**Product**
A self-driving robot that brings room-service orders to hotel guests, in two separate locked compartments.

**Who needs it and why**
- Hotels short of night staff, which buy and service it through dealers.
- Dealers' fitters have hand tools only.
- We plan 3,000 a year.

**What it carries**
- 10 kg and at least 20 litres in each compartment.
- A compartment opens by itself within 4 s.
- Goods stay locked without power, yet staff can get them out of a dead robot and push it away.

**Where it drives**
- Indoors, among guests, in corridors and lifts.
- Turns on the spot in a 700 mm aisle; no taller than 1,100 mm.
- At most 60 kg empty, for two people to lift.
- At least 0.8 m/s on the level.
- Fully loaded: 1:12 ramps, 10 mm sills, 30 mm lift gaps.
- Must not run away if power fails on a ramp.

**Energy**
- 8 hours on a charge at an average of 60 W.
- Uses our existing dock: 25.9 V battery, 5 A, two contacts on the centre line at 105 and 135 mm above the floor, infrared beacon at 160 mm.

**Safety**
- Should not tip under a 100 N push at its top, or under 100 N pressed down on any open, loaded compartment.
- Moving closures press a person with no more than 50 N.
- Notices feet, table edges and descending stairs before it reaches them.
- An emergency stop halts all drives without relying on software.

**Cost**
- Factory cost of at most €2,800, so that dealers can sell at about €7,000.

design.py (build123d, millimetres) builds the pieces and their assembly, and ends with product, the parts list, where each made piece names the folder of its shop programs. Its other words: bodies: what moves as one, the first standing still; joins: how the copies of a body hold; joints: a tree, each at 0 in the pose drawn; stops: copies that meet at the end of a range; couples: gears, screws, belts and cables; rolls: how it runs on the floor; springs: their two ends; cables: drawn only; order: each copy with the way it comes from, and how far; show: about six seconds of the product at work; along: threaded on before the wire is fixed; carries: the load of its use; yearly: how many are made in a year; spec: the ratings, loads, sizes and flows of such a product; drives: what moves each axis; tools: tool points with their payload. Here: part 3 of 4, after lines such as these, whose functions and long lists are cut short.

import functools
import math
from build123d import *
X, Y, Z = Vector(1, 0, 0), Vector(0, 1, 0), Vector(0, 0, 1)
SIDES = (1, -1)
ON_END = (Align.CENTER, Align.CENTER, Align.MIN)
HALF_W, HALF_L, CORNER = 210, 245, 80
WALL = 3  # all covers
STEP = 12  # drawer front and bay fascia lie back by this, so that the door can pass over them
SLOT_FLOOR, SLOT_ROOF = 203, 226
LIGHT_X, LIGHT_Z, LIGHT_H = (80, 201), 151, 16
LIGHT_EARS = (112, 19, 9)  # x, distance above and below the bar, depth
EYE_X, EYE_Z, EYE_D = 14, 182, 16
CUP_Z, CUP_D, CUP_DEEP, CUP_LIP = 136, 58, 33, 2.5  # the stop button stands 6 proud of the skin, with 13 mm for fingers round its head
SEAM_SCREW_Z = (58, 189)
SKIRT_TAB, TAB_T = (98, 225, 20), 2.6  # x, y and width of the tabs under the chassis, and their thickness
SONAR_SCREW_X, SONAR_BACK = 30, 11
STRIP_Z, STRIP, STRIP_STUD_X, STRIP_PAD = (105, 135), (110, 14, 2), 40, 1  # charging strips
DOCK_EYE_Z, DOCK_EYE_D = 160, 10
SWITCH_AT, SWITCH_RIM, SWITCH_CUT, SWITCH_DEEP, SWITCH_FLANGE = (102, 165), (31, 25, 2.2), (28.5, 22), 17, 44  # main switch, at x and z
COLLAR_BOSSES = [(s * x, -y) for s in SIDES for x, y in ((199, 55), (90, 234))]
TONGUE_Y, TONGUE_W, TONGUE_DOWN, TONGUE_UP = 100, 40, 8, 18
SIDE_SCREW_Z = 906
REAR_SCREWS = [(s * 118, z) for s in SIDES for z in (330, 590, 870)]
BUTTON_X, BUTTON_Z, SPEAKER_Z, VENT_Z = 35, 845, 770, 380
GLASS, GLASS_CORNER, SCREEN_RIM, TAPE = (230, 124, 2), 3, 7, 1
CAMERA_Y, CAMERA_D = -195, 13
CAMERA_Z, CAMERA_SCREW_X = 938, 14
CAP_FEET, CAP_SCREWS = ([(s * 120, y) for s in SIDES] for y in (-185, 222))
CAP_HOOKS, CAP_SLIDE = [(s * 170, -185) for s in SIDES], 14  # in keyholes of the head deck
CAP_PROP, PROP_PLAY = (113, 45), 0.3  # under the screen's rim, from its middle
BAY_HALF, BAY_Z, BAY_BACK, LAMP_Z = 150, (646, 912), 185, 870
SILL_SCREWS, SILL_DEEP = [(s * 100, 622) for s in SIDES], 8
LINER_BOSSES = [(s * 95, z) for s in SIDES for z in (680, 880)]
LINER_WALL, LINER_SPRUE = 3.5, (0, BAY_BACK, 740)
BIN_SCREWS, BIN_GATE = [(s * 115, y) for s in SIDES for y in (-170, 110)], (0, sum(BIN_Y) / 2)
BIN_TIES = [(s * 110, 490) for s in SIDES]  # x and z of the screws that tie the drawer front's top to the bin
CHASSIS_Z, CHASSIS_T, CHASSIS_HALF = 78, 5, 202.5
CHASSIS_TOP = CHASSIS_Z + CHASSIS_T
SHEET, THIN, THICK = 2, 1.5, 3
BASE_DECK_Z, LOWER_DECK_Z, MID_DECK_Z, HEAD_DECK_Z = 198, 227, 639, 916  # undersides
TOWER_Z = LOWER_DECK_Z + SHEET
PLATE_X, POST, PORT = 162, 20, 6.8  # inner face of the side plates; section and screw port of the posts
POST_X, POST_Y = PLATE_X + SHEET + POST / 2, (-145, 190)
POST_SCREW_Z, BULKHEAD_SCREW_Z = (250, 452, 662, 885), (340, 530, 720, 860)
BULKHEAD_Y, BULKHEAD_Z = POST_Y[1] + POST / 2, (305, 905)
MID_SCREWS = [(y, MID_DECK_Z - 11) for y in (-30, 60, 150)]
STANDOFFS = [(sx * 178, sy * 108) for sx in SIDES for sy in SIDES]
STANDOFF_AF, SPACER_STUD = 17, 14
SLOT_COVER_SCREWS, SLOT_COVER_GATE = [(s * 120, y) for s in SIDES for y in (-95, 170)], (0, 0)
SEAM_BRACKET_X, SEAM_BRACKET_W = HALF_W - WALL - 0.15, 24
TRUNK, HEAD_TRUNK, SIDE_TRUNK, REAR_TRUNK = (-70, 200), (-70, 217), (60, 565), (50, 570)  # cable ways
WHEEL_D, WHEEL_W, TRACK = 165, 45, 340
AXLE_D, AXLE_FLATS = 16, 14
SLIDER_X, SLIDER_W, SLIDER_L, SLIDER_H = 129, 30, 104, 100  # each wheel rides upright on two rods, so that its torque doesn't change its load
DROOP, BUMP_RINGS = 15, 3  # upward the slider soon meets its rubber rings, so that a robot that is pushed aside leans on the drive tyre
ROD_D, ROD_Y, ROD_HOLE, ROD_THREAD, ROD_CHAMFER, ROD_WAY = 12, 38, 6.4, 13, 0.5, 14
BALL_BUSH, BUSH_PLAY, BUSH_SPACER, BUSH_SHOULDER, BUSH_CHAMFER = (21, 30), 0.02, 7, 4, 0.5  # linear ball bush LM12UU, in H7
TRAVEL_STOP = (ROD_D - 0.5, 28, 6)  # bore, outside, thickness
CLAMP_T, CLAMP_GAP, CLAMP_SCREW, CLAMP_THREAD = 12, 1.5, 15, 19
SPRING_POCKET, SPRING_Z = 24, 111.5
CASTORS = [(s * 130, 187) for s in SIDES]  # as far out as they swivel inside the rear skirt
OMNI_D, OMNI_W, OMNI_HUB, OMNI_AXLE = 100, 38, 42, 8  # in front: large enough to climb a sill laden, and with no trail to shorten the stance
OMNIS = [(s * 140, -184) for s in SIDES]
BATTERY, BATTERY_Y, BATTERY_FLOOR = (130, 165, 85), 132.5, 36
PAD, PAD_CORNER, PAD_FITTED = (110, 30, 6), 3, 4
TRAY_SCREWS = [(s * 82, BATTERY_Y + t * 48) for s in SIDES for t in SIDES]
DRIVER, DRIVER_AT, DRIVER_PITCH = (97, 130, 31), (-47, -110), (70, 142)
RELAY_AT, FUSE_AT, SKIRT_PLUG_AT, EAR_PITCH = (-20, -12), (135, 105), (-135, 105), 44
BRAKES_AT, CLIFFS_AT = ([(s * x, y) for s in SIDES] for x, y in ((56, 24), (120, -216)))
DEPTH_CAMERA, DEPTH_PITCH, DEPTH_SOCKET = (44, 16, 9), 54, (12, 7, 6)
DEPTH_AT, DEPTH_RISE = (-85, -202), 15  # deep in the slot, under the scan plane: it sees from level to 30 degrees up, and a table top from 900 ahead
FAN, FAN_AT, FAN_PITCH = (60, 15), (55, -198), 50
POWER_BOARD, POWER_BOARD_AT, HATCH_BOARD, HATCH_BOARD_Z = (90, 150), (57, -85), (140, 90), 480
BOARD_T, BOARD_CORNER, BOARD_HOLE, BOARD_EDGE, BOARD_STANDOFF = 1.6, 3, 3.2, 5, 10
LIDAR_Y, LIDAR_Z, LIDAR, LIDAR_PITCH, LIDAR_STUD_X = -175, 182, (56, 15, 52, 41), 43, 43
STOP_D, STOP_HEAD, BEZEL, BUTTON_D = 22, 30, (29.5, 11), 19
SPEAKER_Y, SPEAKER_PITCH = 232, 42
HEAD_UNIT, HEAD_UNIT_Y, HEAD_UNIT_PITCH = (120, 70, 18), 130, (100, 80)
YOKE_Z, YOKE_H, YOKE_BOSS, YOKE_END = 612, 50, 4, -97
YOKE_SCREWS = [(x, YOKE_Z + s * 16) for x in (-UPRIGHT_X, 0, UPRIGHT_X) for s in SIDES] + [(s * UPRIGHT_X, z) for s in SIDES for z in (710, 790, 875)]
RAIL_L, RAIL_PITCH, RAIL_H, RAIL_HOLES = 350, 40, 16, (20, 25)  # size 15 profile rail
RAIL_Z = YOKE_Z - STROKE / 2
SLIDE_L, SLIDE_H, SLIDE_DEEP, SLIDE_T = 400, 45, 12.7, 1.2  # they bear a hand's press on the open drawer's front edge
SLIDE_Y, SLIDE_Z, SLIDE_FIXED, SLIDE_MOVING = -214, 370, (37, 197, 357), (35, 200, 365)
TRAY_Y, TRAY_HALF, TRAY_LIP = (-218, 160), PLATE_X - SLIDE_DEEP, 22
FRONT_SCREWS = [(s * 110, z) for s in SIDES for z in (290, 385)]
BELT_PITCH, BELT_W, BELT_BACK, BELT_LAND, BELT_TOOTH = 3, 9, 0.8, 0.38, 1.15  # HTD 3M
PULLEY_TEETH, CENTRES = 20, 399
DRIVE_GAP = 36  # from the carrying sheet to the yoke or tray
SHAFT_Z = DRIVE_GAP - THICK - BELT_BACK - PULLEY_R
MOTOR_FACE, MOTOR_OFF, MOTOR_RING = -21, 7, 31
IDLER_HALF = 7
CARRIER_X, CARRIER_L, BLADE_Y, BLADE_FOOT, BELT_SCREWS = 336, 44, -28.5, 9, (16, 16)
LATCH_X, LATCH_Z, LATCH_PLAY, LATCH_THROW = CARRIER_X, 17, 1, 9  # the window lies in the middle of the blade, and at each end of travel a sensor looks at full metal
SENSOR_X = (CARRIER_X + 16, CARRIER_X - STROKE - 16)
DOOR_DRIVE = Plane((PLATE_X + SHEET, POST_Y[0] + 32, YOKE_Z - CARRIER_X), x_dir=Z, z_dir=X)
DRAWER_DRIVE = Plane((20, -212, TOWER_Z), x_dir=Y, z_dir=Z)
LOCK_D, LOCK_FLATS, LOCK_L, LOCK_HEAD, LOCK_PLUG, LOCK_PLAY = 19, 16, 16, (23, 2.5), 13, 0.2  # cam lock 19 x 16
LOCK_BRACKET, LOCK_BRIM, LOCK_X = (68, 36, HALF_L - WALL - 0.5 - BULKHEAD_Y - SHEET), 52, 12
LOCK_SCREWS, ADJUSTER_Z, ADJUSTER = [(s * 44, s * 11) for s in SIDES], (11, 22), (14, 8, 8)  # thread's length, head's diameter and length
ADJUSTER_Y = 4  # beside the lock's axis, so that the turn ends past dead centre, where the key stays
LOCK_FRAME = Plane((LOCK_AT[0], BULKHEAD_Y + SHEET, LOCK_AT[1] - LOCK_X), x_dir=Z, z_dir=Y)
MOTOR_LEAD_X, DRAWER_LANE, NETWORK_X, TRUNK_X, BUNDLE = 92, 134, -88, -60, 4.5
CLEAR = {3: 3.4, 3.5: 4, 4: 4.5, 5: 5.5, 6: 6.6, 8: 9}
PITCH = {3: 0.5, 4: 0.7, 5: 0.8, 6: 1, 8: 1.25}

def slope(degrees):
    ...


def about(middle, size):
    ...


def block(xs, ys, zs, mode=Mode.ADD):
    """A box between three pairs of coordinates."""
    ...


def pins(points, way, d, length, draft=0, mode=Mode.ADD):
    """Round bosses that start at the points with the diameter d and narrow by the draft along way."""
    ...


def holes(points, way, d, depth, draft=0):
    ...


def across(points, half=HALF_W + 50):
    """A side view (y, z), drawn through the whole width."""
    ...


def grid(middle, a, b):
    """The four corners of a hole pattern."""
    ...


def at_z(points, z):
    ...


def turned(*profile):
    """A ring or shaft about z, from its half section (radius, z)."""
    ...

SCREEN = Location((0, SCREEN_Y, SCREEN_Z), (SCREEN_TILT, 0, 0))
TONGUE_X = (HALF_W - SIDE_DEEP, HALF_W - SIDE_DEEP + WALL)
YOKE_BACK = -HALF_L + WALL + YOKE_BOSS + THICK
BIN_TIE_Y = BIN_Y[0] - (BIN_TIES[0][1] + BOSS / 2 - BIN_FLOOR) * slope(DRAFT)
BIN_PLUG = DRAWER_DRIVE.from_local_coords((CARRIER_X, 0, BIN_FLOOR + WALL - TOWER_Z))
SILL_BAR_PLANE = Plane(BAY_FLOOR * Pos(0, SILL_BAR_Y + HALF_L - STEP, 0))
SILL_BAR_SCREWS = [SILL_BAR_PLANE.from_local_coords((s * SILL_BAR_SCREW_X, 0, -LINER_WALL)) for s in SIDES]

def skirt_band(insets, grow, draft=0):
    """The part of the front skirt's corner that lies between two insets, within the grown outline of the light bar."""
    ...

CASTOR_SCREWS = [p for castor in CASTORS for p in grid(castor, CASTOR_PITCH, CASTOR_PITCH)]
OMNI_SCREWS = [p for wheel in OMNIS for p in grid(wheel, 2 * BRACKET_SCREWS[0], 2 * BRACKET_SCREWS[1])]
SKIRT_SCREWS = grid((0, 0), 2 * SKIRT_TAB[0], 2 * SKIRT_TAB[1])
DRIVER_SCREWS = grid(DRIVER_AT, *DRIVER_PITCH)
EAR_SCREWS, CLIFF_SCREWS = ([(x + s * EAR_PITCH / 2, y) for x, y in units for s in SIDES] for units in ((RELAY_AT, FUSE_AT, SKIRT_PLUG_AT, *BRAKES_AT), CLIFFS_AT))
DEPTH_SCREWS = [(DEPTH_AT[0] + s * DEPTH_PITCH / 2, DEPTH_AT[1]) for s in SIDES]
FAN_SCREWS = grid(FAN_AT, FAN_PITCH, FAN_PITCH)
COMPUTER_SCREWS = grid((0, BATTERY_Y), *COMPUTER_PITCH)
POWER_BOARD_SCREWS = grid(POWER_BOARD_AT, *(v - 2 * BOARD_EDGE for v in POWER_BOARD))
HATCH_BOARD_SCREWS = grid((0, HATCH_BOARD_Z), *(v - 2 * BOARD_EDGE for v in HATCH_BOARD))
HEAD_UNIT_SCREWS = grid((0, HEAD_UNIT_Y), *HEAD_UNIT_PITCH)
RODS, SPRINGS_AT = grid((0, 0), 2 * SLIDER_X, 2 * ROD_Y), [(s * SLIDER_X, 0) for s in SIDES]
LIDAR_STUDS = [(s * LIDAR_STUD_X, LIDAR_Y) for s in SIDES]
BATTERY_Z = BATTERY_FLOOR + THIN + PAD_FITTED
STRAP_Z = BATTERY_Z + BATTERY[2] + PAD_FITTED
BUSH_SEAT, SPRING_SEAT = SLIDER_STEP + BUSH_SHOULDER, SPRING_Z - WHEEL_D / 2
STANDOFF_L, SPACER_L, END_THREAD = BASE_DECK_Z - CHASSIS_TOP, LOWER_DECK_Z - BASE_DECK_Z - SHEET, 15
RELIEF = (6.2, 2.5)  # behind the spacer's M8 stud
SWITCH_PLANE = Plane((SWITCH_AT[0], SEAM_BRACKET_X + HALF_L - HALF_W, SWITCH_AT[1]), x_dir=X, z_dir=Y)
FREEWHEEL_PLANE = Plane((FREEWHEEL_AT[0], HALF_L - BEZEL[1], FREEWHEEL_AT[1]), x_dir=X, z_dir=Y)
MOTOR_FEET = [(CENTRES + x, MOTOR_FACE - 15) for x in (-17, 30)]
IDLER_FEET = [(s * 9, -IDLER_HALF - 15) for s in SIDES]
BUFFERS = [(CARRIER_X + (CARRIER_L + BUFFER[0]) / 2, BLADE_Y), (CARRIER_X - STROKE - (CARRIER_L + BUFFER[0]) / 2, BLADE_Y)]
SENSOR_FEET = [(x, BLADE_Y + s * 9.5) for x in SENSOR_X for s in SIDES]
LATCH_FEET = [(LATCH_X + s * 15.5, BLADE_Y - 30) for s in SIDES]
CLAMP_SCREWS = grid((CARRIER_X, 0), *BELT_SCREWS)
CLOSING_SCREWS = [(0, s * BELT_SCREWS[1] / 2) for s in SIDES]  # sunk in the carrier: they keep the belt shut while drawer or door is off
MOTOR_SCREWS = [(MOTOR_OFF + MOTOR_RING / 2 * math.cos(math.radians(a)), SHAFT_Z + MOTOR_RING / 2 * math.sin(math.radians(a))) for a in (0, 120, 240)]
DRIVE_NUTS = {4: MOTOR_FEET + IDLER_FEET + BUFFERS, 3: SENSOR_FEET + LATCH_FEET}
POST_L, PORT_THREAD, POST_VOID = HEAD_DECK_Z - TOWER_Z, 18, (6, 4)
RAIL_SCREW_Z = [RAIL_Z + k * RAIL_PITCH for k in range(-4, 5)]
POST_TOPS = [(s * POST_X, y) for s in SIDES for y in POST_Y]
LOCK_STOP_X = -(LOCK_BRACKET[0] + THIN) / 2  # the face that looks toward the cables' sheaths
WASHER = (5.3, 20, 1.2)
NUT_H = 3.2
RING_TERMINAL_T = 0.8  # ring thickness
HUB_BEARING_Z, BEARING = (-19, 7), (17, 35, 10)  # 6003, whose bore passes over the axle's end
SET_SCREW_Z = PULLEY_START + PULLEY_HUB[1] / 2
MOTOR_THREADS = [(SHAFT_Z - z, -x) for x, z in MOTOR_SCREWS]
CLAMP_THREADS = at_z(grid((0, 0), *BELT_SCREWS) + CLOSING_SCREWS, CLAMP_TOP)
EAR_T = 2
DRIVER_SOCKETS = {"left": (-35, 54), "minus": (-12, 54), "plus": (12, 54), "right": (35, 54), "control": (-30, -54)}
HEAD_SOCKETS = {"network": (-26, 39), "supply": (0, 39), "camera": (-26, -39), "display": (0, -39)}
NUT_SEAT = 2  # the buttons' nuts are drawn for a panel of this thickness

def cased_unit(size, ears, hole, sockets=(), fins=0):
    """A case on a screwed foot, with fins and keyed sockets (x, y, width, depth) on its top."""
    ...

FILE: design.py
def make_depth_camera():
    """Its face leans back, and its socket hangs through the base deck."""
    wide, long, high = DEPTH_CAMERA
    chin = -long / 2
    brow = chin + (high - EAR_T) * slope(DEPTH_RISE)
    with BuildPart() as camera:
        add(across([(chin, 0), (-chin, 0), (-chin, high), (brow, high), (chin, EAR_T)], wide / 2))
        block(about(0, DEPTH_PITCH + 8), about(0, 8), (0, EAR_T))
        block(about(0, DEPTH_SOCKET[0]), about(0, DEPTH_SOCKET[1]), (-DEPTH_SOCKET[2], 0))
        holes([(s * 6, (chin + brow) / 2, (high + EAR_T) / 2) for s in SIDES], Y.rotate(Axis.X, -DEPTH_RISE), 5, 0.5)  # emitter and lens
        holes([(s * DEPTH_PITCH / 2, 0, 0) for s in SIDES], Z, CLEAR[3], EAR_T)
    return camera.part


SWITCH_TABS, SWITCH_TAB_L, ROCKER_TILT = (-5, 5), 9, 8


def make_main_switch():
    """Its rim seats on z = 0."""
    end = SWITCH_CUT[0] / 2 - 0.2
    with BuildPart() as housing:
        block(about(0, SWITCH_RIM[0]), about(0, SWITCH_RIM[1]), (0, SWITCH_RIM[2]))
        block(about(0, SWITCH_CUT[0] - 0.3), about(0, SWITCH_CUT[1] - 0.3), (-SWITCH_DEEP, 0))
        with BuildSketch(Plane.XZ):  # snap wedges
            Polygon((end, -0.8), (end, -11), (end + 0.75, -3.4), align=None)
            mirror(about=Plane.YZ)
        extrude(amount=5, both=True)
        block(about(0, SWITCH_CUT[0] - 2.3), about(0, SWITCH_CUT[1] - 1.7), (-5.6, SWITCH_RIM[2]), Mode.SUBTRACT)
        holes([(0, 0.4 - SWITCH_CUT[1] / 2, SWITCH_RIM[2] / 2)], Y, 1.3, SWITCH_CUT[1] - 0.8)
        for x in SWITCH_TABS:
            block(about(x, 0.8), about(0, 6.3), (-SWITCH_DEEP - SWITCH_TAB_L, -SWITCH_DEEP))
    return housing.part


def make_main_switch_rocker():
    r = SWITCH_CUT[0] / 2 - 1.3
    with BuildPart() as rocker:
        with BuildSketch(Plane((0, 0, SWITCH_RIM[2] / 2), x_dir=X.rotate(Axis.Y, -ROCKER_TILT), z_dir=-Y)):
            Circle(r)
            Polygon((0, 1.4), (-r, 1.4 + r * slope(ROCKER_TILT)), (-r, -2), (r, -2), (r, 1.4 + r * slope(ROCKER_TILT)), align=None, mode=Mode.INTERSECT)
        extrude(amount=SWITCH_CUT[1] / 2 - 1, both=True)
        pins([(0, 0.45 - SWITCH_CUT[1] / 2, SWITCH_RIM[2] / 2)], Y, 1.2, SWITCH_CUT[1] - 0.9)
    return rocker.part


def make_display_computer():
    with BuildPart() as unit:
        add(cased_unit(HEAD_UNIT, grid((0, 0), *HEAD_UNIT_PITCH), CLEAR[3]))
        for x, y in HEAD_SOCKETS.values():
            block(about(x, 14), (0, y), about(10, 8))
    return unit.part


ANTENNAS = [Plane((s * HEAD_UNIT[0] / 2, y, 11), z_dir=s * X).location for s, y in ((1, -20), (1, 20), (-1, 0))]


def make_antenna():
    with BuildPart() as antenna:
        pins([(0, 0, 0)], Z, 9, 55, 1)
    return antenna.part


def make_scanner():
    base, step, dome, high = LIDAR
    with BuildPart() as scanner:
        with BuildSketch():
            RectangleRounded(base, base, 8)
        extrude(amount=step)
        Cylinder(dome / 2, high, align=ON_END)
        fillet(scanner.edges().sort_by(Axis.Z)[-1], 3)
        holes(at_z(grid((0, 0), LIDAR_PITCH, LIDAR_PITCH), 0), Z, 3, 6)
    return scanner.part


def make_fan_frame():
    with BuildPart() as frame:
        with BuildSketch():
            RectangleRounded(FAN[0], FAN[0], 4)
            Circle(FAN[0] / 2 - 1.5, mode=Mode.SUBTRACT)
            with GridLocations(FAN_PITCH, FAN_PITCH, 2, 2):
                Circle(2.15, mode=Mode.SUBTRACT)
        extrude(amount=FAN[1])
        with BuildSketch():
            Circle(14.5)
            with PolarLocations(21, 3):
                Rectangle(16, 3.8)
        extrude(amount=2.4)
    return frame.part


def make_fan_rotor():
    with BuildPart() as rotor:
        pins([(0, 0, 2.45)], Z, 29, 12)
        with PolarLocations(20.5, 7):
            with Locations(Location((0, 0, 8.6), (38, 0, 0))):
                Box(13.5, 14, 1)
    return rotor.part


def skirt_sensor(eyes, d):
    """A case on two bosses, with eyes that look along -y from the skirt's face."""
    with BuildPart() as sensor:
        block(about(0, 48), (WALL + 1, WALL + SONAR_BACK), about(0, d + 3))
        block(about(0, 2 * SONAR_SCREW_X + 10), (WALL + SONAR_BACK, WALL + SONAR_BACK + EAR_T), about(0, d + 3))
        pins([(x, 0, 0) for x in eyes], Y, d, WALL + 1)
        holes([(x, 0, 0) for x in eyes], Y, d - 3, 1)
        holes([(s * SONAR_SCREW_X, WALL + SONAR_BACK, 0) for s in SIDES], Y, CLEAR[3.5], EAR_T)
    return sensor.part


def make_sonar():
    return skirt_sensor([s * EYE_X for s in SIDES], EYE_D)


def make_dock_receiver():
    return skirt_sensor([0], DOCK_EYE_D)

def make_camera():
    with BuildPart() as camera:
        block(about(0, 2 * CAMERA_SCREW_X + 10), about(0, 24), (-EAR_T, 0))
        block(about(0, 16), about(0, 16), (0, 7))
        turned((0, 0), (CAMERA_D / 2 - 0.3, 0), (CAMERA_D / 2 - 0.3, 16.5), (4, 16.5), (3, 15.8), (0, 16.2))
        holes([(s * CAMERA_SCREW_X, 0, 0) for s in SIDES], -Z, CLEAR[3.5], EAR_T)
    return camera.part


PICTURE, PANEL_ROOM = (GLASS[0] - 24, GLASS[1] - 22), 1


def make_display_bezel():
    """Its top at z = 0."""
    with BuildPart() as bezel:
        with BuildSketch():
            RectangleRounded(*GLASS[:2], GLASS_CORNER)
        extrude(amount=-GLASS[2])
        block(about(0, GLASS[0] - 2 * SCREEN_RIM - 2), about(0, GLASS[1] - 2 * SCREEN_RIM - 2), (-9, -GLASS[2]))
        block(about(0, PICTURE[0] + 2 * PANEL_ROOM), about(0, PICTURE[1] + 2 * PANEL_ROOM), (-5, 0), Mode.SUBTRACT)
        block(about(0, 30), (20, 40), (-14, -9))  # socket
    return bezel.part


def make_display_panel():
    with BuildPart() as panel:
        block(about(0, PICTURE[0]), about(0, PICTURE[1]), (-5, 0))
    return panel.part


def make_led_strip():
    with BuildPart() as strip:
        add(skirt_band((2.5, 4.5), -4))
    return strip.part


def make_bay_lamp():
    with BuildPart() as lamp:
        block(about(0, 220), (-8, 0), about(0, 16))
        fillet(lamp.edges().filter_by(Axis.X).group_by(Axis.Y)[0], 4)
    return lamp.part


def make_stop_body():
    """The body of a 22 mm button, whose bezel seats on z = 0."""
    r, high = BEZEL[0] / 2, BEZEL[1]
    with BuildPart() as body:
        turned((0, -13), (STOP_D / 2, -13), (STOP_D / 2, 0), (r, 0), (r, high - 1), (r - 1, high), (9.15, high), (9.15, 5), (0, 5))
    return body.part


def make_stop_head():
    with BuildPart() as head:
        pins([(0, 0, 20)], Z, STOP_HEAD, 19)
        fillet(head.edges().sort_by(Axis.Z)[-1], 9)
        pins([(0, 0, 10)], Z, 18, 11)
    return head.part


def make_stop_nut():
    with BuildPart() as nut:
        with BuildSketch(Plane.XY.offset(-NUT_SEAT)):
            Circle(14.5)
            Circle(STOP_D / 2, mode=Mode.SUBTRACT)
            with PolarLocations(14.5, 12):
                Circle(1.45, mode=Mode.SUBTRACT)
        extrude(amount=-6)
    return nut.part


CONTACT_BLOCK, CONTACT_SEAT, FREEWHEEL_TRAVEL = (9.7, 38, 28), -19, 4


def make_contacts(*rows):
    """A collar with contact blocks side by side, row behind row."""
    wide, high, deep = CONTACT_BLOCK
    with BuildPart() as contacts:
        block(about(0, BEZEL[0]), about(0, BEZEL[0]), (CONTACT_SEAT, -13))
        for k, count in enumerate(rows):
            with Locations((0, 0, CONTACT_SEAT - (k + 0.5) * deep)):
                with GridLocations(wide + 0.3, 0, count, 1):
                    Box(wide, high, deep)
    return contacts.part


def make_freewheel_cap():
    with BuildPart() as cap:
        pins([(0, 0, BEZEL[1])], -Z, 18, 2)
    return cap.part


def make_button_body():
    with BuildPart() as body:
        r = BUTTON_D / 2
        turned((0, -30), (r - 1, -30), (r - 1, -16), (r, -16), (r, 0), (11, 0), (11, 1.2), (10.2, 2), (7.35, 2), (7.35, -3), (0, -3))
        for x in (-4.75, 0, 4.75):
            block(about(x, 0.5), about(0, 2.8), (-37, -30))
    return body.part


def make_button_cap():
    with BuildPart() as cap:
        pins([(0, 0, -0.5)], Z, 14.5, 2.8)
    return cap.part


def make_speaker():
    """Its flange's face on z = 0, sounding toward +z."""
    with BuildPart() as speaker:
        with BuildSketch():
            RectangleRounded(52, 52, 5)
            Circle(22, mode=Mode.SUBTRACT)
            with GridLocations(SPEAKER_PITCH, SPEAKER_PITCH, 2, 2):
                Circle(CLEAR[3.5] / 2, mode=Mode.SUBTRACT)
        extrude(amount=-EAR_T)
        turned((0, -32), (19, -32), (19, -29), (20, -29), (20, -21), (17, -21), (17, -18), (23, -EAR_T), (23, 0), (21, 1.5), (19, 0), (8, -13), (0, -10))
    return speaker.part


# ---------------------------------------------------------------- places and order of assembly

PLACES, BODIES, JOINS = {}, {"frame": []}, []
HERE = (Location(),)
BY_SIDE = {1: "right", -1: "left"}


def fit(name, places=HERE, body="frame"):
    """Copies of a piece at these places, on one body; gives their names."""
    known = PLACES.setdefault(name, [])
    names = [f"{name}-{len(known) + k + 1}" for k in range(len(places))]
    known += places
    BODIES.setdefault(body, []).extend(names)
    return names


def placed(name, shape):
    return [place * shape for place in PLACES[name]]


def facing(points, way, x_dir=None):
    """Places at the points, with their z along way."""
    return [Plane(p, x_dir=x_dir, z_dir=way).location for p in points]


def xyz(v):
    return [round(c, 4) + 0 for c in v]


def joined(copies, host, how):
    JOINS.extend([copy, host, how] for copy in copies)
    return copies


def put(copies, way=None, travel=20):
    return {"put": copies, "from": xyz(way), "travel": travel} if way else {"put": copies}


def group(name, steps, way=None, travel=20, path=None, **more):
    """What is built aside, and the step that brings it in."""
    return [{"group": name, "steps": steps}, {"put": ["@" + name], "path": [xyz(p) for p in path], **more} if path else put(["@" + name], way, travel)]


def screws(size, points, way, body="frame"):
    """Screws whose heads seat at the points and look along way."""
    return put(fit("Screw " + size, facing(points, way), body), way, float(size.split("x")[1].split()[0]) + 2)


def clinch_nuts(d, sheet, points, way, body="frame"):
    return put(joined(fit(f"Clinch nut M{d}", facing(points, way), body), sheet, "press"), way, 5)


def inserts(d, moulding, points, way, body="frame"):
    return put(joined(fit(f"Insert M{d}", facing(points, way), body), moulding, "press"), way, 10)


def clinched(name, sheet, points, way):
    """Studs or standoffs that are pressed through a sheet from its far face, and stand out along way."""
    return put(joined(fit(name, facing(points, way)), sheet, "press"), -way, 14)


def grommets(hole, sheet, points, way):
    return put(joined(fit(f"Grommet {hole}", facing(points, way)), sheet, "snap"), way, 7)


def clips(sheet, points, way, runs):
    """Cable clips that are stuck on a sheet, each along its cable's run."""
    return put(joined(fit("Cable clip", [facing([p], way, run)[0] for p, run in zip(points, runs)]), sheet, "glue"), way, 12)


def at_x(points, x):
    return [(x, y, z) for y, z in points]


def at_y(points, y):
    return [(x, y, z) for x, z in points]


def omni_steps(s, x, y):
    """A front wheel between its two brackets; the axle is drawn tight on the wheel's sleeve."""
    name, out, axle = BY_SIDE[s] + " front wheel", s * X, Vector(x, y, OMNI_D / 2)
    hub, cheek = facing([axle], out, -Z), OMNI_HUB / 2 + THICK
    inner, outer = (fit("Wheel bracket", facing([(x, y, CHASSIS_Z)], Z, way)) for way in (-out, out))
    return group(name, [
        put(inner), put(fit("Omni sleeve", hub) + fit("Omni wheel", hub, name) + fit("Omni rollers", hub, name), out), put(outer, out),
        screws("M8x60", [axle + out * cheek], out),
        put(fit("Nut M8", facing([axle - out * cheek], -out)), -out, 14)], -Z, 40)


def chassis_steps():
    chassis, = fit("Chassis")
    castors = []
    for k, (x, y) in enumerate(CASTORS, 1):
        at = [Pos(x, y, CHASSIS_Z)]
        castors.append(put(fit("Castor plate", at) + fit("Castor fork", at, f"castor fork {k}") + fit("Castor wheel", at, f"castor wheel {k}"), -Z))
    return [
        put([chassis]),
        clinch_nuts(6, chassis, at_z(CASTOR_SCREWS + OMNI_SCREWS, CHASSIS_TOP), Z),
        clinch_nuts(4, chassis, at_z(SKIRT_SCREWS, CHASSIS_TOP), Z),
        clinch_nuts(5, chassis, at_z(TRAY_SCREWS, CHASSIS_Z), -Z),
        clinch_nuts(4, chassis, at_z(DRIVER_SCREWS + EAR_SCREWS + FAN_SCREWS, CHASSIS_Z), -Z),
        clinched("Board standoff", chassis, at_z(POWER_BOARD_SCREWS, CHASSIS_Z), Z),
        *castors,
        screws("M6x12", at_z(CASTOR_SCREWS, CHASSIS_Z - 2), -Z),
        *[step for s, at in zip(SIDES, OMNIS) for step in omni_steps(s, *at)],
        screws("M6x16", at_z(OMNI_SCREWS, CHASSIS_Z - THICK), -Z)]


def wheel_steps(s):
    """One slider with its hub motor, on its two rods."""
    slider_body, wheel_body, x, axle = BY_SIDE[s] + " slider", BY_SIDE[s] + " wheel", s * SLIDER_X, WHEEL_D / 2
    hub = facing([(s * TRACK / 2, 0, axle)], s * X, s * Y)
    bearings = [hub[0] * Pos(0, 0, z) for z in HUB_BEARING_Z]
    motor = [copy for name in ("Hub stator", "Hub windings", "Hub encoder") for copy in fit(name, hub, slider_body)]
    motor += fit("Hub bearing inner ring", bearings, slider_body) + fit("Hub bearing outer ring", bearings, wheel_body)
    motor += [copy for name in ("Hub rotor", "Hub back iron", "Hub magnets", "Hub cover", "Tyre") for copy in fit(name, hub, wheel_body)]
    slider, = fit("Wheel slider", [Pos(x, 0, axle)], slider_body)
    pair, seat = [(x, t * ROD_Y) for t in SIDES], axle + BUSH_SEAT

    def stacked(name, z, body="frame"):
        return fit(name, facing(at_z(pair, z), Z), body)

    # the bushes are set in retaining compound
    lower, upper = (joined(stacked("Ball bush", z, slider_body), slider, "glue") for z in (seat, seat + BALL_BUSH[1] + BUSH_SPACER))
    rods, droop = stacked("Guide rod", CHASSIS_TOP), stacked("Travel stop", CHASSIS_TOP)
    bump = [stacked("Travel stop", BASE_DECK_Z - k * TRAVEL_STOP[2]) for k in range(BUMP_RINGS, 0, -1)]
    for rod, *stops in zip(rods, droop, *bump):
        joined(stops, rod, "press")  # the rubber is stretched over the rod
    return [
        *group(slider_body, [
            put([slider]), put(lower, Z, 75), put(stacked("Bush spacer", seat + BALL_BUSH[1], slider_body), Z, 45), put(upper, Z, 40),
            put(motor, s * X, 60),
            put(fit("Axle clamp", [Pos(x, 0, axle - AXLE_FLATS / 2)], slider_body), -Z),
            screws("M6x30", [(x, t * CLAMP_SCREW, axle - AXLE_FLATS / 2 - CLAMP_T) for t in SIDES], -Z, slider_body),
            put(rods, Z, 100), put(droop, -Z, 10), *[put(rings, Z) for rings in bump]], Z, 130),
        screws("M6x16", at_z(pair, CHASSIS_Z), -Z)]


POWER_BOARD_PLANE = Plane((*POWER_BOARD_AT, CHASSIS_Z + BOARD_STANDOFF))
COMPUTER_Z = STRAP_Z + THIN


def base_electrics_steps():
    tray, strap = fit("Battery tray") + fit("Battery strap")
    pads = [BATTERY_Y + s * 25 for s in SIDES]
    fan = [Pos(*FAN_AT, CHASSIS_TOP)]
    units = {"Servo driver": [DRIVER_AT], "Drive relay": [RELAY_AT], "Brake relay": BRAKES_AT, "Fuse holder": [FUSE_AT], "Skirt plug": [SKIRT_PLUG_AT]}
    return [
        put([tray], Z, 60),
        put(joined(fit("Foam pad", [Pos(0, y, BATTERY_FLOOR + THIN) for y in pads]), tray, "glue"), Z, 60),
        put(fit("Battery", [Pos(0, BATTERY_Y, BATTERY_Z)]), Z, 60),
        *group("strap", [
            put([strap]), clinch_nuts(4, strap, at_z(COMPUTER_SCREWS, STRAP_Z), -Z),
            put(joined(fit("Foam pad", [Pos(0, y, STRAP_Z - PAD[2]) for y in pads]), strap, "glue"), -Z, 50)], Z, 60),
        screws("M5x10", at_z(TRAY_SCREWS, CHASSIS_TOP + 2 * THIN), Z),
        put(fit("Navigation computer", [Pos(0, BATTERY_Y, COMPUTER_Z)]), Z),
        screws("M4x6", at_z(COMPUTER_SCREWS, COMPUTER_Z + EAR_T), Z),
        put([copy for name, points in units.items() for copy in fit(name, [Pos(x, y, CHASSIS_TOP) for x, y in points])], Z, 50),
        screws("M4x10", at_z(DRIVER_SCREWS + EAR_SCREWS, CHASSIS_TOP + EAR_T), Z),
        put(fit("Fan frame", fan) + fit("Fan rotor", fan, "fan"), Z),
        screws("M4x25", at_z(FAN_SCREWS, CHASSIS_TOP + FAN[1]), Z),
        put(fit("Power board", [POWER_BOARD_PLANE.location]), Z, 40),
        screws("M3x6", at_z(POWER_BOARD_SCREWS, POWER_BOARD_PLANE.origin.Z + BOARD_T), Z)]


MOTOR_RUNS = {name: (Vector(s * MOTOR_LEAD_X, 0), Vector(DRIVER_AT) + DRIVER_SOCKETS[name]) for s, name in BY_SIDE.items()}


def base_deck_steps():
    deck, = fit("Base deck")
    top, switch, freewheel = BASE_DECK_Z + SHEET, [SWITCH_PLANE.location], [FREEWHEEL_PLANE.location]
    return [
        put(fit("Standoff", facing(at_z(STANDOFFS, CHASSIS_TOP), Z)), Z),
        screws("M8x16", at_z(STANDOFFS, CHASSIS_Z), -Z),
        put(fit("Suspension spring", facing(at_z(SPRINGS_AT, SPRING_Z), Z)), Z, 70),
        *group("base deck", [
            put([deck]),
            *[clinch_nuts(4, deck, [(s * (SEAM_BRACKET_X - SHEET), 0, z) for z in SEAM_SCREW_Z], -s * X) for s in SIDES],
            clinch_nuts(4, deck, at_z(SLOT_COVER_SCREWS, BASE_DECK_Z), -Z),
            clinch_nuts(3, deck, at_z(DEPTH_SCREWS, BASE_DECK_Z), -Z),
            clinched("Stud M4x12", deck, at_z(LIDAR_STUDS, top), -Z),
            grommets(30, deck, [(*TRUNK, top)], Z),
            clips(deck, [(a + b) / 2 + BASE_DECK_Z * Z for a, b in MOTOR_RUNS.values()], -Z, [b - a for a, b in MOTOR_RUNS.values()]),
            *group("scanner", [
                put(fit("Scanner bracket")), put(fit("Laser scanner", [Pos(0, LIDAR_Y, LIDAR_Z)]), Z),
                screws("M3x6", at_z(grid((0, LIDAR_Y), LIDAR_PITCH, LIDAR_PITCH), LIDAR_Z - THIN), -Z)], -Z, 40),
            put(fit("Nut M4", facing(at_z(LIDAR_STUDS, BASE_DECK_Z - THIN), -Z)), -Z, 12),
            put(joined(fit("Main switch", switch), deck, "snap") + fit("Main switch rocker", switch, "main switch"), Y, 30),
            put(fit("Freewheel button body", freewheel) + fit("Freewheel button cap", freewheel, "freewheel button"), Y),
            put(fit("Freewheel button nut", freewheel), -Y), put(fit("Freewheel button contacts", freewheel), -Y),
            put(fit("Depth camera", [Pos(*DEPTH_AT, top)]), Z),
            screws("M3x6", at_z(DEPTH_SCREWS, top + EAR_T), Z),
            clinch_nuts(4, deck, at_z(SPRINGS_AT, top), Z),
            put(fit("Spring spigot", facing(at_z(SPRINGS_AT, BASE_DECK_Z), -Z)), -Z)], Z, 160),
        screws("M6x12", at_z(RODS, top), Z),
        put(fit("Slot spacer", facing(at_z(STANDOFFS, top), Z)), Z),
        put(fit("Slot cover"), Z, 40),
        screws("M4x8", at_z(SLOT_COVER_SCREWS, SLOT_FLOOR), Z)]


def on(frame, points, z):
    """Points of a belt drive's own frame, in the product."""
    return [frame.from_local_coords((x, y, z)) for x, y in points]


def drive_nut_steps(frame, sheet):
    return [clinch_nuts(d, sheet, on(frame, points, -SHEET), -frame.z_dir) for d, points in DRIVE_NUTS.items()]


def drive_steps(frame, body):
    """The belt drive that moves a body, on the sheet of its frame."""
    at, along, side, up = frame.location, frame.x_dir, frame.y_dir, frame.z_dir

    def shaft(x, y):
        return facing(on(frame, [(x, y)], SHAFT_Z), side, -up)

    motor, pulley, idler = shaft(CENTRES, MOTOR_FACE), shaft(CENTRES, 0), shaft(0, 0)
    idler_bracket, = fit("Idler bracket", [at])
    return [
        put(fit("End sensor", facing(on(frame, [(x, BLADE_Y) for x in SENSOR_X], 0), up, along)), up),
        screws("M3x8", on(frame, SENSOR_FEET, 3), up),
        put(fit("End buffer", facing(on(frame, BUFFERS, 0), up)), up),
        *group(body + " motor", [
            put(fit("Motor bracket", [at * Pos(CENTRES, 0, 0)])),
            put(fit("Gear motor", motor) + fit("Gear motor shaft", motor, body + " pulley"), -side, 30),
            screws("M3x4", [frame.from_local_coords((CENTRES + x, MOTOR_FACE + THIN, z)) for x, z in MOTOR_SCREWS], side),
            put(fit("Pulley", pulley, body + " pulley"), side),
            put(fit("Set screw", [pulley[0] * facing([(0, 6.5, SET_SCREW_Z)], Y)[0]], body + " pulley"), -along, 8),
            put(fit("Set screw", [pulley[0] * facing([(-7, 0, SET_SCREW_Z)], -X)[0]], body + " pulley"), up, 8)], up, 45),
        screws("M4x8", on(frame, MOTOR_FEET[:1], THIN), up),  # loosely
        *group(body + " idler", [
            put([idler_bracket]),
            clinch_nuts(5, idler_bracket, on(frame, [(0, -IDLER_HALF - THIN)], SHAFT_Z), -side),
            put(fit("Idler hub", idler) + fit("Idler wheel", idler, body + " idler"), side),
            screws("M5x20", on(frame, [(0, IDLER_HALF)], SHAFT_Z), side)], up, 45),
        screws("M4x8", on(frame, IDLER_FEET, THIN), up),
        {"put": fit("Belt", [at]), "in_place": "wound"},
        {"put": fit("Belt clamp", [at * Pos(CARRIER_X, 0, 0)], body), "path": [xyz(-2 * up), xyz(-20 * side), xyz(40 * up)]},
        put(fit("Belt carrier", [at * Pos(CARRIER_X, 0, 0)], body), up, 40),
        screws("M3x10 sunk", on(frame, [(CARRIER_X + x, y) for x, y in CLOSING_SCREWS], DRIVE_GAP - 0.04), up, body),
        screws("M4x8", on(frame, MOTOR_FEET[1:], THIN), up),  # the belt is drawn taut, and both screws are tightened
        put(fit("Latch", [at]) + fit("Latch bolt", [at], body + " bolt"), -side),
        screws("M3x6", on(frame, LATCH_FEET, 1.5), up)]


def lower_deck_steps():
    deck, = fit("Lower deck")
    collar = []
    for s in SIDES:
        half, = fit("Collar half", [Rot(0, 0, 90 - s * 90)])
        bosses = [(s * x, s * y) for x, y in COLLAR_BOSSES]
        collar += [*group(half, [put([half]), inserts(4, half, at_z(bosses, TOWER_Z), -Z)], -s * Y, 60), screws("M4x8", at_z(bosses, LOWER_DECK_Z), -Z)]
    return group("lower deck", [
        put([deck]), *drive_nut_steps(DRAWER_DRIVE, deck), grommets(30, deck, [(*TRUNK, TOWER_Z)], Z),
        clips(deck, [(s * DRAWER_LANE, y, TOWER_Z) for s in SIDES for y in (-80, 60)], Z, [Y] * 4),
        clinch_nuts(4, deck, at_z(CLIFF_SCREWS, LOWER_DECK_Z), -Z),
        put(fit("Cliff sensor", [Pos(x, y, TOWER_Z) for x, y in CLIFFS_AT]), Z),
        screws("M4x6", at_z(CLIFF_SCREWS, TOWER_Z + EAR_T), Z),
        *drive_steps(DRAWER_DRIVE, "drawer"), *collar], Z, 40)


def slide_place(s):
    return facing([(s * PLATE_X, SLIDE_Y, SLIDE_Z)], -s * X, -Y)


def side_frame_steps(s):
    plate, = fit("Side plate " + BY_SIDE[s])
    out, rail_x = s * X, s * (POST_X + POST / 2)
    front, rear = (facing([(s * POST_X, y, TOWER_Z)], Z, out) for y in POST_Y)
    door_side = [*drive_nut_steps(DOOR_DRIVE, plate), grommets(30, plate, at_x([SIDE_TRUNK], PLATE_X + SHEET), X),
                 clips(plate, [(PLATE_X + SHEET, SIDE_TRUNK[0] + BUNDLE, 390)], X, [Z])] if s > 0 else []
    return group(BY_SIDE[s] + " frame", [
        put([plate]), *door_side,
        clinch_nuts(4, plate, [(s * (PLATE_X + SHEET), SLIDE_Y + y, SLIDE_Z) for y in SLIDE_FIXED], out),
        put(fit("Front post", front) + fit("Rear post", rear), out, 30),
        screws("M5x10", [(s * PLATE_X, y, z) for y in POST_Y for z in POST_SCREW_Z], -out),
        put(fit("Door rail", facing([(rail_x, POST_Y[0], RAIL_Z)], out, Z)), out),
        screws("M3x12 cap", [(rail_x + s * 5.5, POST_Y[0], z) for z in RAIL_SCREW_Z], out),
        put(fit("Slide outer rail", slide_place(s)), -out),
        screws("M4x6", [(s * (PLATE_X - SLIDE_T), SLIDE_Y + y, SLIDE_Z) for y in SLIDE_FIXED], -out)], Z, 60)


def drawer_steps():
    tray, tub = fit("Drawer tray", body="drawer") + fit("Bin", body="drawer")
    floor, slides = TOWER_Z + DRIVE_GAP, []
    for s in SIDES:
        points = [(SLIDE_Y + y, SLIDE_Z) for y in SLIDE_MOVING]
        slides += [clinch_nuts(4, tray, at_x(points, s * (TRAY_HALF - SHEET)), -s * X, "drawer"),
                   put(fit("Slide inner rail", slide_place(s), "drawer"), s * X),
                   screws("M4x6", at_x(points, s * (TRAY_HALF + SLIDE_T)), s * X, "drawer")]
    return [
        *group("drawer", [
            put([tray]), clinch_nuts(4, tray, at_z(BIN_SCREWS, floor), -Z, "drawer"), *slides,
            put(fit("Drawer front", body="drawer"), -Y, 70),
            screws("3.5x13", at_y(FRONT_SCREWS, TRAY_Y[0] + SHEET), Y, "drawer")], -Y, SLIDE_L + 40),
        screws("M3x12", on(DRAWER_DRIVE, CLAMP_SCREWS, DRIVE_GAP + SHEET), Z, "drawer"),
        put([tub], Z, 660),
        screws("M4x8", at_z(BIN_SCREWS, floor + SHEET + WALL), Z, "drawer"),
        screws("3.5x13", at_y(BIN_TIES, BIN_TIE_Y + WALL + 0.1), Y, "drawer"),
        put(joined(fit("Blind grommet", [Pos(BIN_PLUG)], "drawer"), tub, "snap"), Z, 7)]


HATCH_BOARD_PLANE = Plane((0, BULKHEAD_Y + BOARD_STANDOFF, HATCH_BOARD_Z), x_dir=-X, z_dir=Y)
HEAD_UNIT_Z = HEAD_DECK_Z + BOARD_STANDOFF


LOCK_PLANE = Plane(LOCK_FRAME.from_local_coords((LOCK_X, 0, LOCK_BRACKET[2])), x_dir=-X, z_dir=Y)
ADJUSTERS = [LOCK_FRAME.from_local_coords((LOCK_STOP_X, ADJUSTER_Y, z)) for z in ADJUSTER_Z]
ADJUSTER_OUT = 7  # of its thread, as set


def lock_steps(bulkhead):
    bracket, = fit("Lock bracket", [LOCK_FRAME.location])
    lock = [LOCK_PLANE.location]
    return [
        clinch_nuts(4, bulkhead, on(LOCK_FRAME, LOCK_SCREWS, -SHEET), -Y),
        *group("key release", [
            put([bracket]), clinch_nuts(5, bracket, ADJUSTERS, -Z),
            put(fit("Lock barrel", lock) + fit("Lock plug", lock, "release key"), Y, 30),
            put(fit("Lock nut", [lock[0] * Pos(0, 0, -THIN)]), -Y, 45), put(fit("Lock cam", lock, "release key"), -Y, 30),
            put(fit("Cable adjuster", facing([p - ADJUSTER_OUT * Z for p in ADJUSTERS], -Z)), -Z)], Y),
        screws("M4x8", on(LOCK_FRAME, LOCK_SCREWS, THIN), Y)]


def bay_steps():
    deck, bulkhead, liner = fit("Mid deck") + fit("Bulkhead") + fit("Bay liner")
    sill, back = -HALF_L + STEP + SILL_DEEP, BULKHEAD_Y + SHEET
    return [
        *group("mid deck", [
            put([deck]), clinch_nuts(4, deck, at_y(SILL_SCREWS, sill + SHEET), Y),
            *[clinch_nuts(4, deck, at_x(MID_SCREWS, s * (PLATE_X - SHEET)), -s * X) for s in SIDES],
            put(joined(fit("Foam pad", [Pos(s * 70, 30, MID_DECK_Z + SHEET) for s in SIDES]), deck, "glue"), Z)], Z, 310),
        *[screws("M4x8", at_x(MID_SCREWS, s * (PLATE_X + SHEET)), s * X) for s in SIDES],
        *group("bulkhead", [
            put([bulkhead]), clinch_nuts(4, bulkhead, at_y(REAR_SCREWS, BULKHEAD_Y), -Y),
            clinched("Board standoff", bulkhead, at_y(HATCH_BOARD_SCREWS, BULKHEAD_Y), Y),
            grommets(30, bulkhead, at_y([REAR_TRUNK], back), Y),
            clips(bulkhead, at_y([(NETWORK_X, 420), (NETWORK_X, 740), (TRUNK_X, 330)], back), Y, [Z] * 3),
            *lock_steps(bulkhead),
            put(fit("Hatch board", [HATCH_BOARD_PLANE.location]), Y),
            screws("M3x6", at_y(HATCH_BOARD_SCREWS, HATCH_BOARD_PLANE.origin.Y + BOARD_T), Y)], Y, 50),
        screws("M5x10", [(s * POST_X, back, z) for s in SIDES for z in BULKHEAD_SCREW_Z], Y),
        *group("liner", [
            put([liner]), put(joined(fit("Bay lamp", [Pos(0, BAY_BACK - LINER_WALL, LAMP_Z)]), liner, "glue"), -Y, 430),
            {"put": fit("Bay sill", [SILL_BAR_PLANE.location]), "path": [xyz(10 * Z), xyz(-30 * Y)]},
            screws("3.5x13", SILL_BAR_SCREWS, -SILL_BAR_PLANE.z_dir)], -Y, 450),
        screws("3.5x13", at_y(LINER_BOSSES, back), Y),
        screws("M4x8", at_y(SILL_SCREWS, sill - WALL), -Y)]


def head_steps():
    head, = fit("Head deck")
    top, unit = HEAD_DECK_Z + SHEET, [Pos(0, HEAD_UNIT_Y, HEAD_UNIT_Z)]
    return [
        *group("head deck", [
            put([head]), *[clinch_nuts(4, head, [(s * (TONGUE_X[0] - SHEET), t * TONGUE_Y, SIDE_SCREW_Z) for t in SIDES], -s * X) for s in SIDES],
            clinched("Board standoff", head, at_z(HEAD_UNIT_SCREWS, HEAD_DECK_Z), Z),
            grommets(20, head, at_z([HEAD_TRUNK], top), Z),
            put(fit("Display computer", unit) + fit("Antenna", [unit[0] * place for place in ANTENNAS]), Z),
            screws("M3x6", at_z(HEAD_UNIT_SCREWS, HEAD_UNIT_Z + EAR_T), Z)], Z, 40),
        screws("M8x16", at_z(POST_TOPS, top), Z)]


def door_steps():
    """The carriages are screwed to the yoke in a jig, and run onto their rails from above."""
    door, = fit("Door", body="door")
    seat, leg = -HALF_L + WALL + YOKE_BOSS, HALF_W - WALL - YOKE_BOSS
    carriage = [(y, z) for z, y in grid((YOKE_Z, POST_Y[0]), *RAIL_HOLES)]
    return [
        *group("door", [
            put([door]), inserts(3, door, at_y(YOKE_SCREWS, seat), Y, "door"),
            put(fit("Door yoke", body="door"), Y, 90),
            screws("M3x8 sunk", at_y(YOKE_SCREWS, YOKE_BACK - 0.04), Y, "door"),
            *[put(fit("Door carriage", facing([(s * (POST_X + POST / 2), POST_Y[0], YOKE_Z)], s * X, Z), "door"), -s * X) for s in SIDES],
            *[screws("M3x6", at_x(carriage, s * leg), s * X, "door") for s in SIDES]], Z, 400),
        screws("M3x12", on(DOOR_DRIVE, CLAMP_SCREWS, DRIVE_GAP + THICK), X, "door")]


STOP_PLACE, = facing([(0, CUP_DEEP - HALF_L, CUP_Z)], -Y, X)
BUTTONS = {"power button": BUTTON_X, "release button": -BUTTON_X}


def cover_steps():
    cap, = fit("Top cap")
    tape, = joined(fit("Screen tape", [SCREEN * Pos(0, 0, -GLASS[2] - TAPE)]), cap, "glue")
    steps, hook = [], HEAD_DECK_Z - PROP_PLAY
    for s in SIDES:
        steps += [{"put": fit("Side cover " + BY_SIDE[s]), "path": [[0, 0, TONGUE_DOWN + 1], [s * 60, 0, 0]]},
                  screws("M4x8", [(s * TONGUE_X[1], t * TONGUE_Y, SIDE_SCREW_Z) for t in SIDES], s * X)]
    # the door stands a little open while the cap slides over its tongue
    ajar = {copy: xyz(-4 * BELT_PITCH * Z) for copy in BODIES["door"]} | {copy: xyz(LATCH_THROW * Y) for copy in BODIES["door bolt"]}
    buttons = []
    for body, x in BUTTONS.items():
        at = facing([(x, HALF_L, BUTTON_Z)], Y, X)
        buttons += [put(fit("Button body", at) + fit("Button cap", at, body), Y, 45), put(fit("Button nut", [at[0] * Pos(0, 0, NUT_SEAT - WALL)]), -Y, 45)]
    return [
        *steps,
        *group("cap", [
            put([cap]), inserts(4, cap, at_z(CAP_SCREWS, HEAD_DECK_Z + SHEET) + at_z(CAP_HOOKS, hook), -Z),
            put(fit("Large washer", facing(at_z(CAP_HOOKS, hook), -Z)), -Z, 10),
            screws("M4x8", at_z(CAP_HOOKS, hook - WASHER[2]), -Z),
            put([tape], Z),
            put(joined(fit("Display", [SCREEN]), tape, "glue") + fit("Display panel", [SCREEN]), Z, 30),
            put(fit("Camera", [Pos(0, CAMERA_Y, CAMERA_Z)]), -Z, 45),
            screws("3.5x9.5", [(s * CAMERA_SCREW_X, CAMERA_Y, CAMERA_Z - EAR_T) for s in SIDES], -Z)], path=[CAP_SLIDE * Y, 70 * Z], aside=ajar),
        {"put": fit("Screw M4x8", facing(at_z(CAP_SCREWS, HEAD_DECK_Z), -Z)), "path": [xyz(-30 * Z), xyz(50 * Y)]},
        *group("rear cover", [
            put(fit("Rear cover")), *buttons, put(fit("Speaker", facing([(0, SPEAKER_Y, SPEAKER_Z)], Y, X)), -Y),
            screws("3.5x9.5", at_y(grid((0, SPEAKER_Z), SPEAKER_PITCH, SPEAKER_PITCH), SPEAKER_Y - EAR_T), -Y)], Y, 90),
        screws("M4x8", at_y(REAR_SCREWS, BULKHEAD_Y + SHEET + WALL), Y)]


TERMINAL_Y = HALF_L - WALL - NUT_H


def sensor_steps(name, end, z):
    return [put(fit(name, [Pos(0, end * HALF_L, z) * Rot(0, 0, 90 + end * 90)]), -end * Y, 60),
            screws("3.5x9.5", [(s * SONAR_SCREW_X, end * (HALF_L - WALL - SONAR_BACK - EAR_T), z) for s in SIDES], -end * Y)]

def skirt_steps():
    inner, (ear_x, ear_off, ear_deep) = -HALF_L + WALL, LIGHT_EARS
    lights, strips = [], []
    for s, place in zip(SIDES, (Location(), Pos(0, 0, 2 * LIGHT_Z) * Rot(0, 180, 0))):
        bar, = fit("Light bar", [place])
        lights += group(BY_SIDE[s] + " light", [put([bar]), put(joined(fit("LED strip", [place]), bar, "glue"), Y)], Y, 40)
    for z in STRIP_Z:
        strip, = fit("Charging strip", facing([(0, HALF_L + STRIP_PAD, z)], Y, X))
        studs, terminal = [(s * STRIP_STUD_X, z) for s in SIDES], facing([(-STRIP_STUD_X, TERMINAL_Y, z)], -Y, -X)
        strips += [*group(strip, [put([strip]), clinched("Stud M4x16", strip, at_y(studs, HALF_L + STRIP_PAD + STRIP[2]), -Y)], Y),
                   put(fit("Nut M4", facing(at_y(studs, HALF_L - WALL), -Y)), -Y, 12),
                   # the terminal is squeezed between two nuts, not against the plastic
                   put(fit("Ring terminal", terminal) + fit("Terminal sleeve", terminal), -Y, 12),
                   put(fit("Nut M4", facing([(-STRIP_STUD_X, TERMINAL_Y - RING_TERMINAL_T, z)], -Y)), -Y, 12)]
    return [
        *group("front skirt", [
            put(fit("Front skirt")), *lights,
            screws("3.5x9.5", [(s * ear_x, inner + ear_deep + 2, LIGHT_Z + t * ear_off) for s in SIDES for t in SIDES], Y),
            *sensor_steps("Sonar", -1, EYE_Z),
            put(fit("Stop button body", [STOP_PLACE]) + fit("Stop button head", [STOP_PLACE], "stop button"), -Y, 65),
            put(fit("Stop button nut", [STOP_PLACE * Pos(0, 0, NUT_SEAT - WALL)]), Y), put(fit("Stop button contacts", [STOP_PLACE]), Y)], -Y, 260),
        *group("rear skirt", [put(fit("Rear skirt")), *strips, *sensor_steps("Sonar", 1, EYE_Z), *sensor_steps("Dock receiver", 1, DOCK_EYE_Z)], Y, 260),
        screws("M4x10", at_z(SKIRT_SCREWS, CHASSIS_Z - TAB_T - 0.1), -Z),
        *[screws("M4x8", [(s * HALF_W, 0, z) for z in SEAM_SCREW_Z], s * X) for s in SIDES]]


ORDER = [
    *chassis_steps(), *wheel_steps(1), *wheel_steps(-1), *base_electrics_steps(), *base_deck_steps(), *lower_deck_steps(),
    *side_frame_steps(1), *side_frame_steps(-1), screws("M8x16", at_z(STANDOFFS, TOWER_Z + SHEET), Z),
    *drive_steps(DOOR_DRIVE, "door"), *drawer_steps(), *bay_steps(), *door_steps(), *head_steps(), *cover_steps(), *skirt_steps()]


# ---------------------------------------------------------------- pieces

def made(name, material, finish, **more):
    return {name: {"folder": name.lower().replace(" ", "_"), "material": material, "finish": finish, **more}}


def bought(what, material, finish, grams, **more):
    return {"bought": what, "material": material, "finish": finish, "grams": grams, **more}


def thread(d, start, way, length, male=False, pitch=None):
    return {"male": male, "d": d, "pitch": pitch or PITCH[d], "from": xyz(start), "to": xyz(Vector(start) + way * length)}


def threads(d, points, way, length):
    return [thread(d, p, way, length) for p in points]


STEEL, ALUMINIUM, PROFILE, BAR = "steel DC01", "aluminium 5052-H32", "aluminium 6063-T6", "free-cutting steel 11SMnPb30"
WHITE, BLACK, ZINC = "white plastic", "black paint", "zinc steel"
HUB_MOTOR = "hub servo motor 6.5 inch, 24 V, 150 W, 5 N m, with Hall sensors and encoder"
CASTOR = "swivel castor, top plate 60 x 60, 63 x 20 polyurethane, 50 kg"
OMNI = "omni wheel 100 x 38, two rows of nine polyurethane rollers, ball bearings, sleeve 8 x 42, 40 kg"
RAIL = f"profile rail and carriage miniature 15, standard, {RAIL_L} long, 4.61 kN"
SLIDE = "partial-extension ball slide 45 x 400, opens 280, 50 kg"
GEAR_MOTOR = "gear motor 37 mm, 24 V, 100 rpm, 0.35 N m, encoder"
IDLER = "toothed idler HTD 3M, 20 teeth, 9 mm belt, on ball bearings, bore 5"
LATCH = "solenoid bolt 24 V, 8 W, stroke 9, spring-closed, bevelled, with a Bowden release cable"
KEY_LOCK = "cam lock 19 x 16, quarter turn, 2 keys, keyed alike, with a cam for two cable eyes"
MAIN_SWITCH = "rectangular rocker switch 31 x 25, cut-out 28.5 x 22, 1-pole, 35 A at 32 V DC"
RUBBER_BUFFER = "rubber buffer 15 x 18, stud M4"
AXIAL_FAN = "axial fan 60 x 60 x 15, 12 V, 1.6 W, 28 m3/h"
STOP_BUTTON = "emergency stop button 22 mm, 30 mm head, twist release, 2 NC"
FREEWHEEL_BUTTON = "industrial push button 22 mm, latching, flush, 5 NC, 10 A"
PUSH_BUTTON = "panel push button 19 mm, momentary, flush, 5 A"
DISPLAY = "touch display 9 inch, 12 V, 4 W"
DISPLAY_COMPUTER = "display computer 12 V, 6 W, with amplifier, Wi-Fi, 4G and antennas"
# all machine screws carry a nylon locking patch, and the set screws are glued in; neither is drawn or listed
SCREWS = [(3, 4), (3, 6), (3, 8), (3, 12), (4, 6), (4, 8), (4, 10), (4, 25), (5, 10), (5, 20), (6, 12), (6, 16), (8, 16)]
POST_THREADS = [thread(8, (0, 0, POST_L), -Z, PORT_THREAD), *threads(5, [(-POST / 2, 0, z - TOWER_Z) for z in POST_SCREW_Z], X, POST / 2)]

PIECES = {}
for cover in ("Top cap", "Door", "Drawer front", "Bay liner", "Bay sill", "Bin", "Side cover right", "Side cover left", "Rear cover", "Collar half", "Slot cover", "Front skirt", "Rear skirt"):
    PIECES |= made(cover, "ABS", WHITE)
for plate in ("Chassis", "Base deck", "Door yoke"):
    PIECES |= made(plate, "structural steel S355", BLACK)
PIECES |= made("Lower deck", STEEL, BLACK)
for bracket in ("Battery tray", "Battery strap", "Scanner bracket", "Motor bracket", "Idler bracket", "Belt carrier", "Wheel bracket", "Lock bracket"):
    PIECES |= made(bracket, STEEL, ZINC)
for plate in ("Mid deck", "Head deck", "Bulkhead"):
    PIECES |= made(plate, ALUMINIUM, "aluminium")
for plate in ("Side plate right", "Side plate left"):
    PIECES |= made(plate, ALUMINIUM, "black anodised aluminium")
PIECES |= {
    **made("Drawer tray", ALUMINIUM, "light grey paint"),
    **made("Light bar", "PC", "#e4ecff plastic"),
    **made("Front post", PROFILE, "black anodised aluminium", threads=POST_THREADS + threads(3, [(POST / 2, 0, z - TOWER_Z) for z in RAIL_SCREW_Z], -X, POST / 2)),
    **made("Rear post", PROFILE, "black anodised aluminium", threads=POST_THREADS + threads(5, [(0, POST / 2, z - TOWER_Z) for z in BULKHEAD_SCREW_Z], -Y, POST)),
    **made("Axle clamp", "aluminium 6061-T6", "aluminium"),
    **made("Wheel slider", "aluminium 6061-T6", "aluminium"),
    **made("Guide rod", "hardened shaft steel", "ground steel"),
    **made("Standoff", BAR, ZINC, threads=[thread(8, (0, 0, 0), Z, END_THREAD), thread(8, (0, 0, STANDOFF_L), -Z, END_THREAD)]),
    **made("Slot spacer", BAR, ZINC, threads=[thread(8, (0, 0, -RELIEF[1]), -Z, SPACER_STUD - RELIEF[1], True), thread(8, (0, 0, SPACER_L), -Z, END_THREAD)]),
    **made("Suspension spring", "spring steel", "blackened steel"),
    **made("Travel stop", "rubber NBR", "black rubber"),
    **made("Foam pad", "foam", "black rubber"),
    **made("Screen tape", "foam", "black rubber"),
    **made("Charging strip", "brass C260", "nickel"),
    **made("Power board", "FR4", "green plastic"),
    **made("Hatch board", "FR4", "green plastic"),

    "Hub stator": bought(HUB_MOTOR, "steel", "steel", 1150),
    "Hub windings": bought(HUB_MOTOR, "copper", "copper", 350),
    "Hub encoder": bought(HUB_MOTOR, "FR4", "green plastic", 10),
    "Hub bearing inner ring": bought(HUB_MOTOR, "bearing steel", "steel", 13),
    "Hub bearing outer ring": bought(HUB_MOTOR, "bearing steel", "steel", 26),
    "Hub rotor": bought(HUB_MOTOR, "aluminium", BLACK, 450),
    "Hub back iron": bought(HUB_MOTOR, "steel", "steel", 290),
    "Hub magnets": bought(HUB_MOTOR, "neodymium", "nickel", 200),
    "Hub cover": bought(HUB_MOTOR, "aluminium", BLACK, 200),
    "Tyre": bought(HUB_MOTOR, "rubber", "black rubber", 350),
    "Castor plate": bought(CASTOR, ZINC, ZINC, 86),
    "Castor fork": bought(CASTOR, ZINC, ZINC, 100),
    "Castor wheel": bought(CASTOR, "polyurethane", "dark grey plastic", 55),
    "Omni sleeve": bought(OMNI, "steel", "steel", 20),
    "Omni wheel": bought(OMNI, "aluminium", "aluminium", 260),
    "Omni rollers": bought(OMNI, "polyurethane", "dark grey plastic", 130),
    "Ball bush": bought("linear ball bush 12 x 21 x 30, standard, 410 N", "bearing steel", "ground steel", 42),
    "Bush spacer": bought("nylon spacer 14 x 20 x 7", "PA6", WHITE, 1.3),
    "Door rail": bought(RAIL, "bearing steel", "ground steel", 371),
    "Door carriage": bought(RAIL, "bearing steel", "ground steel", 59, threads=threads(3, at_z(grid((0, 0), *RAIL_HOLES), RAIL_H), -Z, 4)),
    "Slide outer rail": bought(SLIDE, ZINC, ZINC, 230),
    "Slide inner rail": bought(SLIDE, ZINC, ZINC, 185),
    "Gear motor": bought(GEAR_MOTOR, "steel", ZINC, 170, threads=threads(3, at_z(MOTOR_THREADS, 0), -Z, 3)),
    "Gear motor shaft": bought(GEAR_MOTOR, "steel", "steel", 7),
    "Pulley": bought("timing pulley HTD 3M, 20 teeth, 9 mm belt, bore 6, for two M3 x 4 set screws", "aluminium", "aluminium", 11,
                     threads=[thread(3, 3 * way + SET_SCREW_Z * Z, way, 4) for way in (Y, -X)]),
    "Idler hub": bought(IDLER, "bearing steel", "steel", 4),
    "Idler wheel": bought(IDLER, "aluminium", "aluminium", 8),
    # cut from open belt, with its ends butted in the clamp, six teeth each; drawn closed
    "Belt": bought("timing belt round-tooth 3 mm, 9 wide, open, 858 long, 286 teeth", "rubber", "black rubber", 17, flexible=True),
    "Belt clamp": bought("belt clamping plate HTD 3M, 9 wide, M3", "aluminium", "aluminium", 13, threads=threads(3, CLAMP_THREADS, -Z, 6)),
    "End sensor": bought("slotted photo sensor 5 V, 0.1 W, gap 5, with plug", "PBT", "black plastic", 3),
    **{name: bought(RUBBER_BUFFER, "rubber", "black rubber", 6, threads=[thread(4, (0, 0, 0), -Z, 6, True)]) for name in ("End buffer", "Spring spigot")},
    "Latch": bought(LATCH, "steel", ZINC, 110),
    "Latch bolt": bought(LATCH, "steel", "steel", 14),
    "Lock barrel": bought(KEY_LOCK, "zinc die-cast", "chrome", 18, threads=[thread(LOCK_D, (0, 0, 0), -Z, LOCK_L, True, 1)]),
    "Lock plug": bought(KEY_LOCK, "zinc die-cast", ZINC, 14),
    "Lock cam": bought(KEY_LOCK, "steel", ZINC, 8),
    "Lock nut": bought(KEY_LOCK, "steel", ZINC, 3, threads=[thread(LOCK_D, (0, 0, 0), -Z, 3, False, 1)]),
    "Cable adjuster": bought("Bowden cable adjuster M5 x 14, self-locking", "brass", "nickel", 4, threads=[thread(5, (0, 0, 0), -Z, ADJUSTER[0], True)]),
    "Battery": bought("lithium-ion battery 25.9 V, 20 Ah, 30 A, with protection board, charge switch and thermistor", "cells in a case", "blue plastic", 4000),
    "Fuse holder": bought("two-way fuse holder with blade fuses of 30 A and 7.5 A, 32 V", "PA6", "black plastic", 25),
    "Drive relay": bought("relay 24 V, 1.8 W coil, 40 A contact", "PA6", "black plastic", 40),
    "Brake relay": bought("relay 24 V, 1.8 W coil, two break contacts of 30 A", "PA6", "black plastic", 50),
    "Main switch": bought(MAIN_SWITCH, "PA6", "black plastic", 11),
    "Main switch rocker": bought(MAIN_SWITCH, "PA6", "black plastic", 4),
    "Skirt plug": bought("keyed connector pair, 8-way, 9 A, on a screwed foot", "PA6", WHITE, 18),
    "Cliff sensor": bought("multi-zone time-of-flight cliff sensor, 45 degrees, 2 m, 5 V, 0.3 W", "ABS", "black plastic", 12),
    "Depth camera": bought("time-of-flight depth camera, 60 x 45 degrees, 2.5 m, USB 5 V, 1.5 W", "aluminium", "aluminium", 14),
    "Dock receiver": bought("two-channel infrared docking receiver 5 V, 0.05 W", "ABS", "black plastic", 8),
    "Servo driver": bought("dual servo driver 24 V, 2 x 15 A, 30 A peak, CAN, enable input, 5 W loss", "aluminium", BLACK, 430),
    "Navigation computer": bought("fanless navigation computer 12 V, 15 W", "aluminium", "aluminium", 550),
    "Display computer": bought(DISPLAY_COMPUTER, "aluminium", "aluminium", 170),
    "Antenna": bought(DISPLAY_COMPUTER, "ABS", "black plastic", 6),
    "Display": bought(DISPLAY, "glass", "black plastic", 220),
